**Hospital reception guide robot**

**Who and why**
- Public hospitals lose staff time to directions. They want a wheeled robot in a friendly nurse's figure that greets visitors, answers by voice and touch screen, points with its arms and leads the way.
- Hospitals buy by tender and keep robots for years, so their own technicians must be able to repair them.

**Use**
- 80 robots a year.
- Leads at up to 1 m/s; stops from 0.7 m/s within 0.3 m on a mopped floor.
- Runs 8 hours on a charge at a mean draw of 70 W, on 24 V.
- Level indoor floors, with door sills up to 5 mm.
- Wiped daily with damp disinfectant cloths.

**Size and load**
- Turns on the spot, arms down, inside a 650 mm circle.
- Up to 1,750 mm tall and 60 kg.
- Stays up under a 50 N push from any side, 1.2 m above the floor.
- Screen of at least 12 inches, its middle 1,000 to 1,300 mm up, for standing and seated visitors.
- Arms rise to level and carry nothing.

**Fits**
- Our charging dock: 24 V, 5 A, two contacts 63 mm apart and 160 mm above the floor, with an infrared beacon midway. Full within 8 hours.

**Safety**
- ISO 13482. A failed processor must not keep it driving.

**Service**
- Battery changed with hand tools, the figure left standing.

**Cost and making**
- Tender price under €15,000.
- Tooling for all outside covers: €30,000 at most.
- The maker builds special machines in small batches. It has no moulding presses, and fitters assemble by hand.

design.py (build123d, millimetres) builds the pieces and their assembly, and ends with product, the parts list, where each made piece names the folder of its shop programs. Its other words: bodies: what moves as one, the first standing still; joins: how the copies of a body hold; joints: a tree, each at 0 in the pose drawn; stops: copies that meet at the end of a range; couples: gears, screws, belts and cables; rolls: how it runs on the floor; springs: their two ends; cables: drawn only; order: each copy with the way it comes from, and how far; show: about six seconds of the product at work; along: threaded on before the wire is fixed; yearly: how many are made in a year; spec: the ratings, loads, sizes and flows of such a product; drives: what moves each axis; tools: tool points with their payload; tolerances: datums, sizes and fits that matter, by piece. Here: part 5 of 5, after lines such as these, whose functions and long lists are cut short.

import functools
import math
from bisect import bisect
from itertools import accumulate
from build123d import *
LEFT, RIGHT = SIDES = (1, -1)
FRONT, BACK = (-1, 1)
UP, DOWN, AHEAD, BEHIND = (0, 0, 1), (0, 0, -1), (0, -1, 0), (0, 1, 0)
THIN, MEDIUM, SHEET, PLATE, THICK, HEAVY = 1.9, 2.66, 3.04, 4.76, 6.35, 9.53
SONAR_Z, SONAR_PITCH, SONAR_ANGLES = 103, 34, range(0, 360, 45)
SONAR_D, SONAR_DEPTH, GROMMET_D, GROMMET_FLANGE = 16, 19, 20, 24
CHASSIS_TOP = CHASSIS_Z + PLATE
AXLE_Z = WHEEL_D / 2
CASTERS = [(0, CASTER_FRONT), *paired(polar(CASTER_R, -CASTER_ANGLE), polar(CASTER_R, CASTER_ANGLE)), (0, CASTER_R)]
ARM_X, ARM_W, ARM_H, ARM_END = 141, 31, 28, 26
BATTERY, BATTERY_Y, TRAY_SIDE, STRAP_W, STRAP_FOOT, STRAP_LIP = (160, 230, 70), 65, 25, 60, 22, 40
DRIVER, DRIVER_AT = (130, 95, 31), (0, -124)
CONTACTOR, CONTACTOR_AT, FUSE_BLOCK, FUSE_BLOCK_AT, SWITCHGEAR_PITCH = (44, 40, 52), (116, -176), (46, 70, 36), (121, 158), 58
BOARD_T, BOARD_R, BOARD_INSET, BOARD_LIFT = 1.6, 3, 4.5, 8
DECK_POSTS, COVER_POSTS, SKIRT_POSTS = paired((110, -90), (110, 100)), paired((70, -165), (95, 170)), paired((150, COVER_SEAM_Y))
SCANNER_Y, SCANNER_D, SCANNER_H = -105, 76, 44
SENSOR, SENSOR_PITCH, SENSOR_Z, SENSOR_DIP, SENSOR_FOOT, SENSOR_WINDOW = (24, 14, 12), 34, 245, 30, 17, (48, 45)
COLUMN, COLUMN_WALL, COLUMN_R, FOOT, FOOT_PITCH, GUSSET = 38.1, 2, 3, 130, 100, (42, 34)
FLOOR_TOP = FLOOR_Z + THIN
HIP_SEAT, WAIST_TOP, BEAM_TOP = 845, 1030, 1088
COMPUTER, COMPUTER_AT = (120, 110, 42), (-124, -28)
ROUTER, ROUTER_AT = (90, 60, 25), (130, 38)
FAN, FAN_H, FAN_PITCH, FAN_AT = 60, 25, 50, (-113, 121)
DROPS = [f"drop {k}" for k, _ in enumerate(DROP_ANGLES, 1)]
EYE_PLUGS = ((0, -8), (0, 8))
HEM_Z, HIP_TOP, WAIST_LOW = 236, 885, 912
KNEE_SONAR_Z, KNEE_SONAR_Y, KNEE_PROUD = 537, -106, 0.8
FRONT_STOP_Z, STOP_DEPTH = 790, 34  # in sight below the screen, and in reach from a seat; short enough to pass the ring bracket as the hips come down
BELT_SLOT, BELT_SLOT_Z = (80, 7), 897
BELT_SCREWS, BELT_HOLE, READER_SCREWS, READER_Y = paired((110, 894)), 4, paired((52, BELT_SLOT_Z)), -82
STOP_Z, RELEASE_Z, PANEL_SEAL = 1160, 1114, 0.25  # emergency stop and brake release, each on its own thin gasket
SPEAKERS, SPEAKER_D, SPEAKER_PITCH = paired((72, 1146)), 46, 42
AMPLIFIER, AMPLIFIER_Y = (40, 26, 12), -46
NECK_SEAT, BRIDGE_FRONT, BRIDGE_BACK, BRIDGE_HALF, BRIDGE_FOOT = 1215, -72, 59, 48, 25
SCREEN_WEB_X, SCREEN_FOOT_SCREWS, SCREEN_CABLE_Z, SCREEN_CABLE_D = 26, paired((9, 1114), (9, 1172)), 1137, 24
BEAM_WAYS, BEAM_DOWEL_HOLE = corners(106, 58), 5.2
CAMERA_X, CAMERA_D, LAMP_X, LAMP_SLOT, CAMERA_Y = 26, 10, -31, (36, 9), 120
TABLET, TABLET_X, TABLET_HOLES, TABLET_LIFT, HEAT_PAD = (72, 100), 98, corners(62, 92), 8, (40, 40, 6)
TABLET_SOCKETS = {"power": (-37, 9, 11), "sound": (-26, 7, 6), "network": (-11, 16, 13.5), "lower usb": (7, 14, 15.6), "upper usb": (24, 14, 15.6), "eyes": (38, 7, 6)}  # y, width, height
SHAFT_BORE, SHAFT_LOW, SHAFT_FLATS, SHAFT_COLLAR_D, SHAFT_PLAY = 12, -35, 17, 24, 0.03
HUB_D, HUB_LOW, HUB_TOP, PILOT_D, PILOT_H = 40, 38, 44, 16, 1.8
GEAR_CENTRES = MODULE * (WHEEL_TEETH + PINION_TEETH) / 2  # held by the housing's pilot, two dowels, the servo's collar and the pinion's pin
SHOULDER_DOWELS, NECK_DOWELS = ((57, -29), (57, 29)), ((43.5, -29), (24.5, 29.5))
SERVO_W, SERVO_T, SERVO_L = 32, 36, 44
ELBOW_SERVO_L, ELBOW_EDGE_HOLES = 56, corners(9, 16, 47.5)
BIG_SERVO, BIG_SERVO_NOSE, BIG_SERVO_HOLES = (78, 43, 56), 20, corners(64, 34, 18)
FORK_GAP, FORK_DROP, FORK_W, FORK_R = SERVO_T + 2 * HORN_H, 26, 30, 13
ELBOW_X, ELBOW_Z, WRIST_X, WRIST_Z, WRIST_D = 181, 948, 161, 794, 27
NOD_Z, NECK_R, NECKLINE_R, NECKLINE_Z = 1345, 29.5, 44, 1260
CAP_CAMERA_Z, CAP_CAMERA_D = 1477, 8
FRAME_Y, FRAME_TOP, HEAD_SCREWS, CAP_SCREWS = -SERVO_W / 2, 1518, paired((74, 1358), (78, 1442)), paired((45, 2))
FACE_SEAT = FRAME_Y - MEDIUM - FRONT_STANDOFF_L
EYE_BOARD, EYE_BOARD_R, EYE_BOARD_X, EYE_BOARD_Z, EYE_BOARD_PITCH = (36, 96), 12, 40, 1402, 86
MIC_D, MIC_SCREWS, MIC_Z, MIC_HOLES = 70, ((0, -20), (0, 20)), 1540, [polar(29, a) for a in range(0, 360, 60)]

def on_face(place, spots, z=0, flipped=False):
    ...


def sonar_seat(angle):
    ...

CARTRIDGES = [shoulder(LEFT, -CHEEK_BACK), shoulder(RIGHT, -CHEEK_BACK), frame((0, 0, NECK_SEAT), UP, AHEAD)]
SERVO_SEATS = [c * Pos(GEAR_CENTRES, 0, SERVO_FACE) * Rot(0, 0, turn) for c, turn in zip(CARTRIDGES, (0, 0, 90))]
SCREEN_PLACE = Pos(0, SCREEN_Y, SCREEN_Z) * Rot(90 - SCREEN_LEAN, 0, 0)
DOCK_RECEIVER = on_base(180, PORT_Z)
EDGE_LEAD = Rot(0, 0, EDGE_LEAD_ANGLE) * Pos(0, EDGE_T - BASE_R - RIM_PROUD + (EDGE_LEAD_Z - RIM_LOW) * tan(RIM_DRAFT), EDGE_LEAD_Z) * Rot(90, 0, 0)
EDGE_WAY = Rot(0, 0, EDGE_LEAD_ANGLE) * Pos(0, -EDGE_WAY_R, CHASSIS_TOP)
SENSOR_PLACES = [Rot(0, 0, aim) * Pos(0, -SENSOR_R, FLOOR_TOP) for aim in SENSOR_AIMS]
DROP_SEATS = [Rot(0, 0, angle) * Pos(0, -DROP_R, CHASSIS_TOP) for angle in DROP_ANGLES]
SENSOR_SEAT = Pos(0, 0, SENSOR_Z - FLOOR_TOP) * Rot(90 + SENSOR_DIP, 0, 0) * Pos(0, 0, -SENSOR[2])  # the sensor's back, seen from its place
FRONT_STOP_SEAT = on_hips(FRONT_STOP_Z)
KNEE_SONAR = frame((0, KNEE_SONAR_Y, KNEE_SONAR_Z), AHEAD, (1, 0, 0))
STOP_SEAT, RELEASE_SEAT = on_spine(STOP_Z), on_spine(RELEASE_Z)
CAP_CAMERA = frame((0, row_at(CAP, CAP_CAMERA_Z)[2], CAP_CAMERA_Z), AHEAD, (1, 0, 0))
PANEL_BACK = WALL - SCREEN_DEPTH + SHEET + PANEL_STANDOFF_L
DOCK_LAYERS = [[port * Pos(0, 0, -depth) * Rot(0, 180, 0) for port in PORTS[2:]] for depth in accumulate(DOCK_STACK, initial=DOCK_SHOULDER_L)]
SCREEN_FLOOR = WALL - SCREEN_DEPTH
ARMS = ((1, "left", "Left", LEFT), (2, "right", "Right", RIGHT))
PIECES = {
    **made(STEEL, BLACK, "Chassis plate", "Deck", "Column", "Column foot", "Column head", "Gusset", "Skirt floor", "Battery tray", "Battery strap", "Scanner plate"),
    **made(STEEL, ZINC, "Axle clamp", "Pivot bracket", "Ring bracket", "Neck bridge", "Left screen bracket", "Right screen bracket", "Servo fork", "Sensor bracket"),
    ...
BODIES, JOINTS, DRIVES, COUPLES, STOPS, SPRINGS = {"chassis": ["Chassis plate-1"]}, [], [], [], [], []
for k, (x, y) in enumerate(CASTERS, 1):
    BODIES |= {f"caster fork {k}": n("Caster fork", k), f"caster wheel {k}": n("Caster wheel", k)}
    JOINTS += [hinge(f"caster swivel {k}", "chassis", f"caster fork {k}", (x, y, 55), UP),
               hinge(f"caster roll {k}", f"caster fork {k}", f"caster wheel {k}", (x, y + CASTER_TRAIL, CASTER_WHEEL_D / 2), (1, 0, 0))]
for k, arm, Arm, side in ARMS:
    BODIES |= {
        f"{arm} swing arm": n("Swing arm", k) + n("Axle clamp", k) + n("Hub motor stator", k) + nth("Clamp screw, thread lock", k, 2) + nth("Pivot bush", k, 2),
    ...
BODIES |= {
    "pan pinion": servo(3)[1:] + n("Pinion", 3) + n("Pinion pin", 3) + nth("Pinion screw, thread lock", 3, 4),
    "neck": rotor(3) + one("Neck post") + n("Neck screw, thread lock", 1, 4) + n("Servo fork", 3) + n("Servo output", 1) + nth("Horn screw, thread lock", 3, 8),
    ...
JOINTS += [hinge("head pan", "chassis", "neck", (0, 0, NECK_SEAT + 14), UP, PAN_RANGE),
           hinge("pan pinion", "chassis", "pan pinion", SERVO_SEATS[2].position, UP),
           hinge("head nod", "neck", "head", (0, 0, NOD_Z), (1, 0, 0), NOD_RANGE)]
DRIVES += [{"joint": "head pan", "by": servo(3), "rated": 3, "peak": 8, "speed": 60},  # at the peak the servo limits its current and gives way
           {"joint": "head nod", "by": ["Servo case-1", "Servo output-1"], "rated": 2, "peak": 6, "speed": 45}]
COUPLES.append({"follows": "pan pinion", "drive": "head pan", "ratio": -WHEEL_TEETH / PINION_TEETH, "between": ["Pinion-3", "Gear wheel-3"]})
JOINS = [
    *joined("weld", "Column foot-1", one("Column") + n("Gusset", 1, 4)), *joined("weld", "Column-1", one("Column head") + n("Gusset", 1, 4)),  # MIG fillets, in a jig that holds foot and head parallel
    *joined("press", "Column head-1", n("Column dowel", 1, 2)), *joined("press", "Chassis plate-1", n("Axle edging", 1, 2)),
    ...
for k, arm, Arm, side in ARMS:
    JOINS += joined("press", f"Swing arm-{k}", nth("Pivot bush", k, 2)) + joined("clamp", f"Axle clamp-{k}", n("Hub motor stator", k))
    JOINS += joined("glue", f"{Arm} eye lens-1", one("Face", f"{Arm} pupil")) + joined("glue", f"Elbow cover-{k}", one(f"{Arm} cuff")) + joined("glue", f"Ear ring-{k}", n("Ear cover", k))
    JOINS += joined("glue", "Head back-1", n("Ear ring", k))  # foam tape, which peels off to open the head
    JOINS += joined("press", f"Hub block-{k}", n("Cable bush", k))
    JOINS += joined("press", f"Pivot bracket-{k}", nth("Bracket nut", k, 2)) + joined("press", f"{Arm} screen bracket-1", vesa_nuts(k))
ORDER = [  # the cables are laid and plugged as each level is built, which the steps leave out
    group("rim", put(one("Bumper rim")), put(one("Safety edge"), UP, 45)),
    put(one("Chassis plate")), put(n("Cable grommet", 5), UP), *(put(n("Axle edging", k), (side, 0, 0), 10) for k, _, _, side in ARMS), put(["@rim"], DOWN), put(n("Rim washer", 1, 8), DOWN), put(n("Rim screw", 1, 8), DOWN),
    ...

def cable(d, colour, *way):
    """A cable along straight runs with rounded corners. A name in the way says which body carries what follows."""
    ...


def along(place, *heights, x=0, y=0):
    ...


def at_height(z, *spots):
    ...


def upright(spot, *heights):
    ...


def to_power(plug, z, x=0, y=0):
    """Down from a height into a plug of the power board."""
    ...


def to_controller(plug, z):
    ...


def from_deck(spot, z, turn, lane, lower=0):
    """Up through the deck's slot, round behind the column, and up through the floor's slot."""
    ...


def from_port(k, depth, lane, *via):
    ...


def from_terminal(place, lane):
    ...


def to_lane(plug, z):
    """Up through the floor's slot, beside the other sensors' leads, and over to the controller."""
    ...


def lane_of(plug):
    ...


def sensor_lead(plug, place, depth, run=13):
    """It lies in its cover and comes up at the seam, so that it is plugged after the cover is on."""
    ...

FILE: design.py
def drop_lead(plug, seat):
    """Up from the chassis, clear of sonars and wheel, and in over the deck."""
    side, behind = math.copysign(1, seat.position.X), seat.position.Y > 0
    via = [(side * 60, 150), (lane_of(plug)[0], 105)] if behind else [(side * 70, 45 + seat.position.Y / 10)]
    return cable(2.5, "grey", *along(seat, SENSOR[2], 60), *along(seat, OVER_WHEEL - CHASSIS_TOP, x=25 * side * behind, y=18), *at_height(OVER_WHEEL, *via), *to_lane(plug, OVER_WHEEL))


def off_axle(arm, side, x, y, z):
    """Out of a wheel's axle, with which the first bend moves, and forward beside the swing arm."""
    return [f"{arm} swing arm", (side * AXLE_END, y, z), (side * x, y, z), "chassis"]


def up_column(side, y, way, shift=(0, 0)):
    """Tied along a side of the column, then out through a hole in the shoulder beam."""
    hole = Vector(BEAM_WAYS[(side == RIGHT) + 2 * (way == BACK)]) + shift
    return [*upright((side * (COLUMN / 2 + 5), y), 410, HIP_TOP), *upright((hole.X, hole.Y), BEAM_TOP - 14, BEAM_TOP + 18)]


def to_socket(name, level=0.5):
    """Into a socket of the interface computer, with room for the plug."""
    y, _, height = TABLET_SOCKETS[name]
    return [(SCREEN_PLACE * Pos(TABLET_X - TABLET[0] / 2 - run, y, TABLET_TOP + level * height)).position for run in (34, 0)]


def to_screen(x, y, name, level=0.5):
    """Through the bridge and the housing's back, and on to a socket."""
    turn = TABLET_TOP + level * TABLET_SOCKETS[name][2]
    return [(x, BRIDGE_FRONT + 22, SCREEN_CABLE_Z + y), (x, BRIDGE_FRONT - 10, SCREEN_CABLE_Z + y), *along(SCREEN_PLACE, SCREEN_FLOOR - 20, turn, x=x, y=y), *to_socket(name, level)]


def in_screen(z, *spots):
    return [place.position for place in on_face(SCREEN_PLACE, spots, z)]


def up_neck(x, y):
    """Through the pan shaft and the neck post, out under the nod servo, and round a slack loop behind it."""
    foot, gap = NECK_SEAT + SHAFT_LOW, NOD_Z - FORK_DROP + THIN + 4.6 - y
    return [(x, y, foot - 12), (x, y, foot - 2), "neck", (x, y, gap - 14), (x, y, gap), (x, 54 + y, gap), "head", (x, 54 + y, OVER_NOD + y), (x, 38, OVER_NOD + y)]


def elbow_lead(k, arm, side):
    seat, shaft, x, top = SERVO_SEATS[k - 1], CARTRIDGES[k - 1], side * (ELBOW_X + 22), ELBOW_Z + ELBOW_SERVO_L
    start = (seat * Pos(-10, side * BIG_SERVO[1] / 2, -20)).position
    mouth = along(shaft, SHAFT_LOW - 14)[0]
    return cable(3, "black", start, (start.X, 38, start.Z), (mouth.X, 38, mouth.Z), mouth, *along(shaft, SHAFT_LOW - 2), f"{arm} upper arm", *along(shaft, HUB_TOP + 10, HUB_TOP + 34),
                 (x, 0, top + 28), *upright((side * (ELBOW_X + 12), 0), top + 12, top))


CABLE_BEND = 3.2  # bend radius in diameters
LOW_RUN, HIGH_RUN, UNDER_DECK, ON_DECK, OVER_DECK, UNDER_COVER, OVER_WHEEL, LOW_ARCH, HIGH_ARCH = 124, 141, 148, 168, 180, 192, 196, 282, 296  # heights of the runs
BOARD_TOP, PORT_HEIGHT, TERMINAL_Z, AXLE_END = FLOOR_TOP + BOARD_LIFT + BOARD_T, FLOOR_TOP + 14, CHASSIS_TOP + 22, ARM_X - ARM_W / 2 - 4
FUSE_TOP, CONTACTOR_TOP, DRIVER_TOP = (CHASSIS_TOP + size[2] for size in (FUSE_BLOCK, CONTACTOR, DRIVER))
BATTERY_BACK, FUSE_BACK, SERVO_BACK = BATTERY_Y + BATTERY[1] / 2, FUSE_BLOCK_AT[1] + FUSE_BLOCK[1] / 2, BIG_SERVO[1] / 2
COMPUTER_SIDE, COMPUTER_FRONT, COMPUTER_BACK = COMPUTER_AT[0] + COMPUTER[0] / 2, COMPUTER_AT[1] - COMPUTER[1] / 2, COMPUTER_AT[1] + COMPUTER[1] / 2
ROUTER_SIDE, ROUTER_BACK, MIC_LOW, UNDER_MIC = ROUTER_AT[0] - ROUTER[0] / 2, ROUTER_AT[1] + ROUTER[1] / 2, MIC_Z - 6, FRAME_TOP + 3.5
EYE_IN, EYE_LINK, OVER_NOD = EYE_BOARD_Z + EYE_PLUGS[1][1], EYE_BOARD_Z + EYE_PLUGS[0][1], NOD_Z + 22
TABLET_TOP = SCREEN_FLOOR + TABLET_LIFT + BOARD_T

# Rails:
#   24 V battery, 30 Ah, 60 A, to the fuse block; charged at 5 A from the socket or the dock, through two ideal diodes in series and F5 (7.5 A) on the power board
#   24 V drive rail, 55 A at the peak: 60 A fuse, 6 mm2 silicone wire; wheels (2 x 19 A) through the contactor, precharged through 10 ohm; servos (17 A) through K3 (30 A)
#   24 V logic rail, 3.4 A: 15 A fuse, 1.5 mm2, then F1 (5 A) and the power switch: navigation computer, amplifier, converters, coils and brakes
#   12 V, 1.6 of 2 A: interface computer with its USB devices, touch panel, eye boards    12 V, 0.4 of 1 A: router, fan
#   5 V, 0.5 of 1 A: controller board and its sensors    ground is bonded to the frame at the skirt floor
# Drives:
#   hub motors, Hall sensors and encoders: motor leads (3 x 1.5 mm2 and signals) to the dual driver, behind the contactor and on the controller's first RS-485
#   six servos with their encoders: three chains on the second RS-485, each with a 7.5 A fuse; stalled, an arm draws 6.6 A and the neck 3.8 A
#   wheel brakes, 0.35 A each: an output of their own, fed from the contactor's coil, so they park the robot while it gestures; the release button lifts them, even when switched off
# Stop circuit:
#   the contactor's coil hangs on the power switch, one contact of each stop button, K2 and K1 in series; either stop button also drops K3
#   K2 drops when comparators find the edge pressed, a floor missing or one of their leads broken; K1 drops unless the processor keeps pulsing it
#   after such a stop the servos go on holding, and the processor may bridge K2 for 2.4 s, timed in hardware, to back off at creep speed
#   it reads the buttons' other contacts, K2 and the wheels' rail, starts after a button only on a reset, and not at all if K2 or that rail has stayed live
#   the tyres' grip sets the stop: 1.2 m/s2 on a mopped floor after 0.04 s, so 0.23 m from the guiding speed of 0.7 m/s and 0.65 m from 1.2 m/s
#   speed is held to what stops within the clear floor that scanner and floor sensors see; near anything, and in reverse, to 0.06 m/s, which stops 4 mm after the edge switches
#   against a wall or a shin the edge takes all of these: its foam gives 5 mm before the base cover touches
# Sensors:
#   nine sonars, six drop sensors, safety edge, dock receiver: a plug each on the controller    dock contacts, charging plug, battery, K2 and wheels' rail: sensed on the power board
#   controller (third RS-485), laser scanner and three floor sensors (USB): navigation computer, which tells feet, ramps and steps apart by their profile
#   both cameras, microphones and card reader: a USB lead each to the interface computer, which feeds the amplifier and is linked to the router by Ethernet
# Every lead ends in a keyed plug or a ring terminal, of which only the boards' sockets and the dock's terminals are drawn
CABLES = [
    # Battery, fuse block, contactor and wheels
    *(cable(5.5, colour, *at_height(TERMINAL_Z, (x0, BATTERY_BACK), (x0, y), (x1, y), (x1, FUSE_BACK))) for colour, x0, y, x1 in (("red", 62, 212, 107), ("black", 50, 220, 119))),
    cable(5.5, "red", *upright((106, 140), FUSE_TOP, LOW_RUN), *at_height(LOW_RUN, (96, 112), (96, -98)), *at_height(114, (120, -138), (120, CONTACTOR_AT[1] + CONTACTOR[1] / 2))),
    cable(5.5, "red", *upright((104, -184), CONTACTOR_TOP, HIGH_RUN), *upright((50, -160), HIGH_RUN, DRIVER_TOP)),
    cable(5.5, "black", *upright((104, 162), FUSE_TOP, LOW_RUN), *at_height(LOW_RUN, (89, 125), (89, -100)), *upright((50, -140), LOW_RUN, DRIVER_TOP)),
    *(cable(8, "black", *off_axle(arm, side, 93, 2, AXLE_Z + 1), (side * 93, -60, AXLE_Z + 12), *at_height(AXLE_Z + 5, (side * 93, -110), (side * DRIVER[0] / 2, -110))) for _, arm, _, side in ARMS),
    cable(3, "grey", *upright((20, -150), DRIVER_TOP, UNDER_DECK), *upright((95, -36), UNDER_DECK, 187), (70, -20, 187), *upright((35, 75.5), 187, HIGH_ARCH + 8), *to_controller("wheels", HIGH_ARCH + 8)),
    # From the chassis to the power board: the servos' feed leaves the contactor's battery side, and its coil's lead has a third core, fused in line, for the precharge
    cable(5.5, "red", *at_height(114, (113, CONTACTOR_AT[1] + CONTACTOR[1] / 2), (113, -140)), (91, -108, HIGH_RUN), *upright((91, -15), HIGH_RUN, OVER_DECK), (91, 81, OVER_DECK), *upright((33, 81), OVER_DECK, LOW_ARCH + 6), *to_power("drive", LOW_ARCH + 6, -3.6)),
    cable(5.5, "black", *upright((126, 162), FUSE_TOP, HIGH_RUN), (126, 85, HIGH_RUN), *upright((97, 30), HIGH_RUN, OVER_DECK), (97, 87.5, OVER_DECK), *upright((23, 87.5), OVER_DECK, HIGH_ARCH), *to_power("drive", HIGH_ARCH, 3.6)),
    cable(3, "black", *off_axle("left", LEFT, 106, -5, AXLE_Z + 2), *upright((103, -70), 96, LOW_RUN - 8), *from_deck((103, 5), LOW_RUN - 8, (103, 113), (11, 93)), *to_power("left brake", LOW_ARCH)),
    cable(3, "black", *off_axle("right", RIGHT, 106, -5, AXLE_Z + 2), *upright((-103, -70), 96, UNDER_DECK + 3), (106.5, -70, UNDER_DECK + 3), *from_deck((106.5, -3), UNDER_DECK + 3, (107, 117), (5, 93)), *to_power("right brake", LOW_ARCH)),
    cable(3, "yellow", *upright((126, -184), CONTACTOR_TOP, UNDER_DECK), (122, -75, UNDER_DECK), *from_deck((110, -10), UNDER_DECK, (111, 121), (17, 93), 5), *to_power("contactor", LOW_ARCH)),
    cable(3, "red", *upright((131, 131), FUSE_TOP, LOW_RUN), *from_deck((110, -19), LOW_RUN, (140, 125), (-19, 91)), *to_power("battery", LOW_ARCH, 2.5)),
    cable(3, "black", *upright((139, 162), FUSE_TOP, LOW_RUN - 5), *from_deck((110, -32), LOW_RUN - 5, (143, 129), (-23, 91)), *to_power("battery", LOW_ARCH, -2.5)),
    # From the covers and the rim
    *(sensor_lead(angle, sonar_seat(angle), SONAR_DEPTH) for angle in SONAR_ANGLES),
    *map(drop_lead, DROPS, DROP_SEATS),
    sensor_lead("dock", DOCK_RECEIVER * Pos(-8, -4), SONAR_DEPTH, 30),
    sensor_lead("edge", EDGE_LEAD, 0, math.dist(tuple(EDGE_LEAD.position)[:2], tuple(EDGE_WAY.position)[:2])),
    cable(4, "red", *from_port(0, 30, (-6, 86), (102, 146)), *to_power("switch", LOW_ARCH)),
    cable(4, "red", *from_port(1, 16, (-40, 87), (-104, 146)), *to_power("socket", LOW_ARCH)),
    *(cable(2.5, colour, *from_terminal(place, (lane, 92)), *to_power("dock", LOW_ARCH, y=y)) for place, colour, lane, y in zip(DOCK_LAYERS[2], ("red", "black"), (-29, -34), (2.8, -2.8))),
    # On the skirt floor
    cable(2.5, "grey", *along(KNEE_SONAR, -SONAR_DEPTH, -45), (40, -45, KNEE_SONAR_Z - 40), *to_controller("knee", 330)),
    *(cable(2.5, "grey", *along(place * SENSOR_SEAT * Pos(0, 0, 6) * Rot(-90, 0, 0), SENSOR[1] / 2, 24), (x, -112, FLOOR_TOP + 32), (x, COMPUTER_FRONT, FLOOR_TOP + 32)) for place, x in zip(SENSOR_PLACES, (-90, -74, -106))),
    cable(5, "grey", *reversed(to_power("controller", LOW_ARCH)), (50, 160, LOW_ARCH), (117, 90, LOW_ARCH), (117, 60, HIGH_ARCH + 16), *to_controller("power", HIGH_ARCH + 16)),
    cable(3, "grey", *reversed(to_controller("computer", 274)), *at_height(274, (60, -52), (COMPUTER_SIDE, -52))),
    cable(3, "black", *at_height(FLOOR_TOP + 7, (-SCANNER_D / 2, SCANNER_Y), (-80, SCANNER_Y), (-80, COMPUTER_FRONT))),
    cable(3.5, "red", *reversed(to_power("computer", LOW_ARCH)), (-78, 90, LOW_ARCH), *at_height(PORT_HEIGHT, (-78, 55), (-78, COMPUTER_BACK))),
    cable(3, "black", *reversed(to_power("router", LOW_ARCH - 6)), (90, 112, LOW_ARCH - 6), *at_height(PORT_HEIGHT, (ROUTER_AT[0], 100), (ROUTER_AT[0], ROUTER_BACK))),
    cable(3, "black", *reversed(to_power("fan", LOW_ARCH - 8)), *at_height(PORT_HEIGHT, (-108, 170), (-108, FAN_AT[1] + FAN / 2))),
    cable(2, "green", *reversed(to_power("earth", LOW_ARCH - 8)), *along(Pos(SKIRT_POSTS[1]), LOW_ARCH - 8, FLOOR_TOP, y=-6.5)),
    cable(4.5, "blue", *at_height(PORT_HEIGHT, (COMPUTER_SIDE, -40), (45, -40), (45, 20), (ROUTER_SIDE, 20))),
    # Up the column
    cable(4.5, "blue", *at_height(PORT_HEIGHT, (ROUTER_SIDE, 34), (62, 34)), (46, -12, LOW_ARCH), *up_column(LEFT, -11, FRONT, (-1, -4.5)), *to_screen(1.5, -1, "network")),
    cable(4, "red", *reversed(to_power("screen", HIGH_ARCH)), (-52, -11, 345), *up_column(RIGHT, -11, FRONT, (2, 0)), *to_screen(-2, -7, "power")),
    cable(3, "red", *reversed(to_power("amplifier", HIGH_ARCH)), (46, -4, 345), *up_column(LEFT, -4, FRONT, (-4, 2)), (12, AMPLIFIER_Y + 6, BEAM_TOP + 26), (12, AMPLIFIER_Y + 6, BEAM_TOP + AMPLIFIER[2])),
    cable(3.5, "yellow", *reversed(to_power("stop", HIGH_ARCH)), (-40, 14, 350), *up_column(RIGHT, 3, BACK, (3, -3.5)), (-34, 30, 1114), (0, 28, STOP_Z), *along(STOP_SEAT, -STOP_DEPTH)),
    cable(3, "yellow", *reversed(to_power("front stop", HIGH_ARCH)), (-60, -20, 345), *upright((-COLUMN / 2 - 5, -15), 410, 690), (0, -42, 735), *along(FRONT_STOP_SEAT, -57, -STOP_DEPTH)),
    cable(3, "yellow", *reversed(to_power("release", HIGH_ARCH)), (-46, 0, 345), *up_column(RIGHT, -4, BACK, (-2, -4.5)), (-48, 27, 1130), (-16, 44, 1149), (-16, 70, 1149), (-20, 70, RELEASE_Z), (-8, 70, RELEASE_Z)),
    *(cable(5, "black", *reversed(to_power(f"{arm} arm", HIGH_ARCH + 6)), (side * 26, 40, 365), *up_column(side, 10, BACK, (side * 2, 3)), (side * 60, 47, 1140), (side * 60, SERVO_BACK, 1140)) for _, arm, _, side in ARMS),
    cable(5, "black", *reversed(to_power("neck", HIGH_ARCH + 18)), (52, 20, 360), *up_column(LEFT, 3, FRONT, (3, 2)), (66, -GEAR_CENTRES, 1166), (SERVO_L, -GEAR_CENTRES, 1166)),
    # In the chest, the arms and the head
    cable(2.5, "black", (-30, READER_Y + 30, BELT_SLOT_Z), (-30, READER_Y + 46, BELT_SLOT_Z), (-56, -22, WAIST_TOP - 40), (-56, -22, WAIST_TOP + 8), (-56, -30, BEAM_TOP - 14), (-56, -30, BEAM_TOP + 34),
          *to_screen(-6.5, -1.5, "lower usb", 0.75)),
    cable(3, "black", *upright((4, AMPLIFIER_Y + 6), BEAM_TOP + AMPLIFIER[2], SCREEN_CABLE_Z - 6), *to_screen(4, -6, "sound")[1:]),
    *(cable(2, "red", (side * AMPLIFIER[0] / 2, -36, BEAM_TOP + 7), (x, -43, BEAM_TOP + 7), (x, -40, z), (x, BRIDGE_FRONT + 20, z)) for side, (x, z) in zip(SIDES, SPEAKERS)),
    *(elbow_lead(k, arm, side) for k, arm, _, side in ARMS),
    cable(3, "black", (4, SERVO_W / 2 - GEAR_CENTRES, NECK_SEAT + SHAFT_LOW - 12), *up_neck(4, -1), (4, SERVO_W / 2, OVER_NOD - 1)),
    cable(3, "red", *reversed(to_screen(-4, 6, "eyes")), (-4, -12, SCREEN_CABLE_Z + 6), *up_neck(-4, -1)[1:], (-4, 22, OVER_NOD - 1), (-EYE_BOARD_X, 22, EYE_IN), (-EYE_BOARD_X, FACE_SEAT, EYE_IN)),
    cable(3, "red", "head", (-EYE_BOARD_X, FACE_SEAT, EYE_LINK), (-EYE_BOARD_X, -28, EYE_LINK), (EYE_BOARD_X, -28, EYE_IN), (EYE_BOARD_X, FACE_SEAT, EYE_IN)),

    # With service loops, so that they are plugged before the cap and the touch panel go on
    cable(3, "black", *reversed(to_screen(6.5, 3, "lower usb", 0.25)), (1.5, 1, SCREEN_CABLE_Z + 3), *up_neck(1.5, 1)[1:], (1.5, 26, OVER_NOD + 1),
          *at_height(1478, (4, 26), (60, 26), (50, 70), (-50, 70)), (-55, 27, 1496), *upright((12, 27), 1496, UNDER_MIC), *upright((12, 4), UNDER_MIC, MIC_LOW)),
    cable(3, "grey", *reversed(to_screen(1.5, 6.5, "upper usb", 0.75)), (-1.5, 1, SCREEN_CABLE_Z + 6.5), *up_neck(-1.5, 1)[1:], (-1.5, 26, OVER_NOD + 1), (-6, 26, 1466),
          *at_height(CAP_CAMERA_Z, (-6, -36), (55, -36), (55, -60), (-50, -60), (-50, -84), (0, -84)), *along(CAP_CAMERA, -9)),
    cable(1.2, "black", *in_screen(TABLET_TOP, (120, 36)), *in_screen(PANEL_BACK - 5, (120, 36), (120, 64), (-125, 64), (-125, 20), (-30, 20)), *in_screen(PANEL_BACK, (-30, 20))),
    cable(2.5, "black", *reversed(to_socket("upper usb", 0.25)), *in_screen(PANEL_BACK - 11, (20, 56), (-110, 56), (-110, 78), (CAMERA_X, 78)), *in_screen(-5, (CAMERA_X, CAMERA_Y - 16), (CAMERA_X, CAMERA_Y - 9))),
]


def dowel_holes(seats, spots, z, position):
    return {"features": [{"at": list(place.position), "size": "H7", "position": position} for seat in seats for place in on_face(seat, spots, z)]}


TOLERANCES = {  # each pair is reamed in one set-up: on the mill, or through the hardened bushes of a jig
    "Shoulder beam": dowel_holes(CARTRIDGES[:2], SHOULDER_DOWELS, -PLATE / 2, 0.03),
    "Neck bridge": dowel_holes(CARTRIDGES[2:], NECK_DOWELS, -PLATE / 2, 0.03),
    "Shoulder servo plate": dowel_holes([Location()], SHOULDER_DOWELS, SHEET / 2, 0.05),
    "Neck servo plate": dowel_holes([Location()], NECK_DOWELS, SHEET / 2, 0.05),
}

product = {
    "name": "Hospital reception guide robot",
    "yearly": 80,
    "pieces": PIECES,
    "bodies": BODIES,
    "joins": JOINS,
    "joints": JOINTS,
    "stops": STOPS,
    "couples": COUPLES,
    "springs": SPRINGS,
    "drives": DRIVES,
    "tools": [{"on": f"{Arm} hand-1", "at": [side * 146, 0, 730], "payload_kg": 0} for _, _, Arm, side in ARMS],  # the arms only gesture
    "rolls": {"along": list(AHEAD), "wheels": [[f"{arm} wheel", f"Hub motor wheel-{k}"] for k, arm, _, _ in ARMS] + [[f"caster roll {k}", f"Caster wheel-{k}"] for k, _ in enumerate(CASTERS, 1)]},
    "cables": CABLES,
    "tolerances": TOLERANCES,
    "order": ORDER,
    "show": [
        {"move": {"roll": 400}, "seconds": 1.2},
        {"move": {"head nod": 14, "right shoulder": 15, "right elbow": 45, "left shoulder": 15, "left elbow": 45}, "seconds": 1},
        {"move": {"head nod": -5, "head pan": 40, "left shoulder": 85, "left elbow": 15, "right shoulder": 0, "right elbow": 0}, "seconds": 1.4},
        {"move": {"head nod": 0, "head pan": -35, "left shoulder": 0, "left elbow": 0, "right shoulder": 85, "right elbow": 55}, "seconds": 1.4},
        {"move": {"head pan": 0, "right shoulder": 0, "right elbow": 0, "roll": 800}, "seconds": 1.4},
    ],
    "spec": {"size": [568, None, 1550], "grams": 50000, "volts": 24, "watts": 70, "run_hours": 8},
}
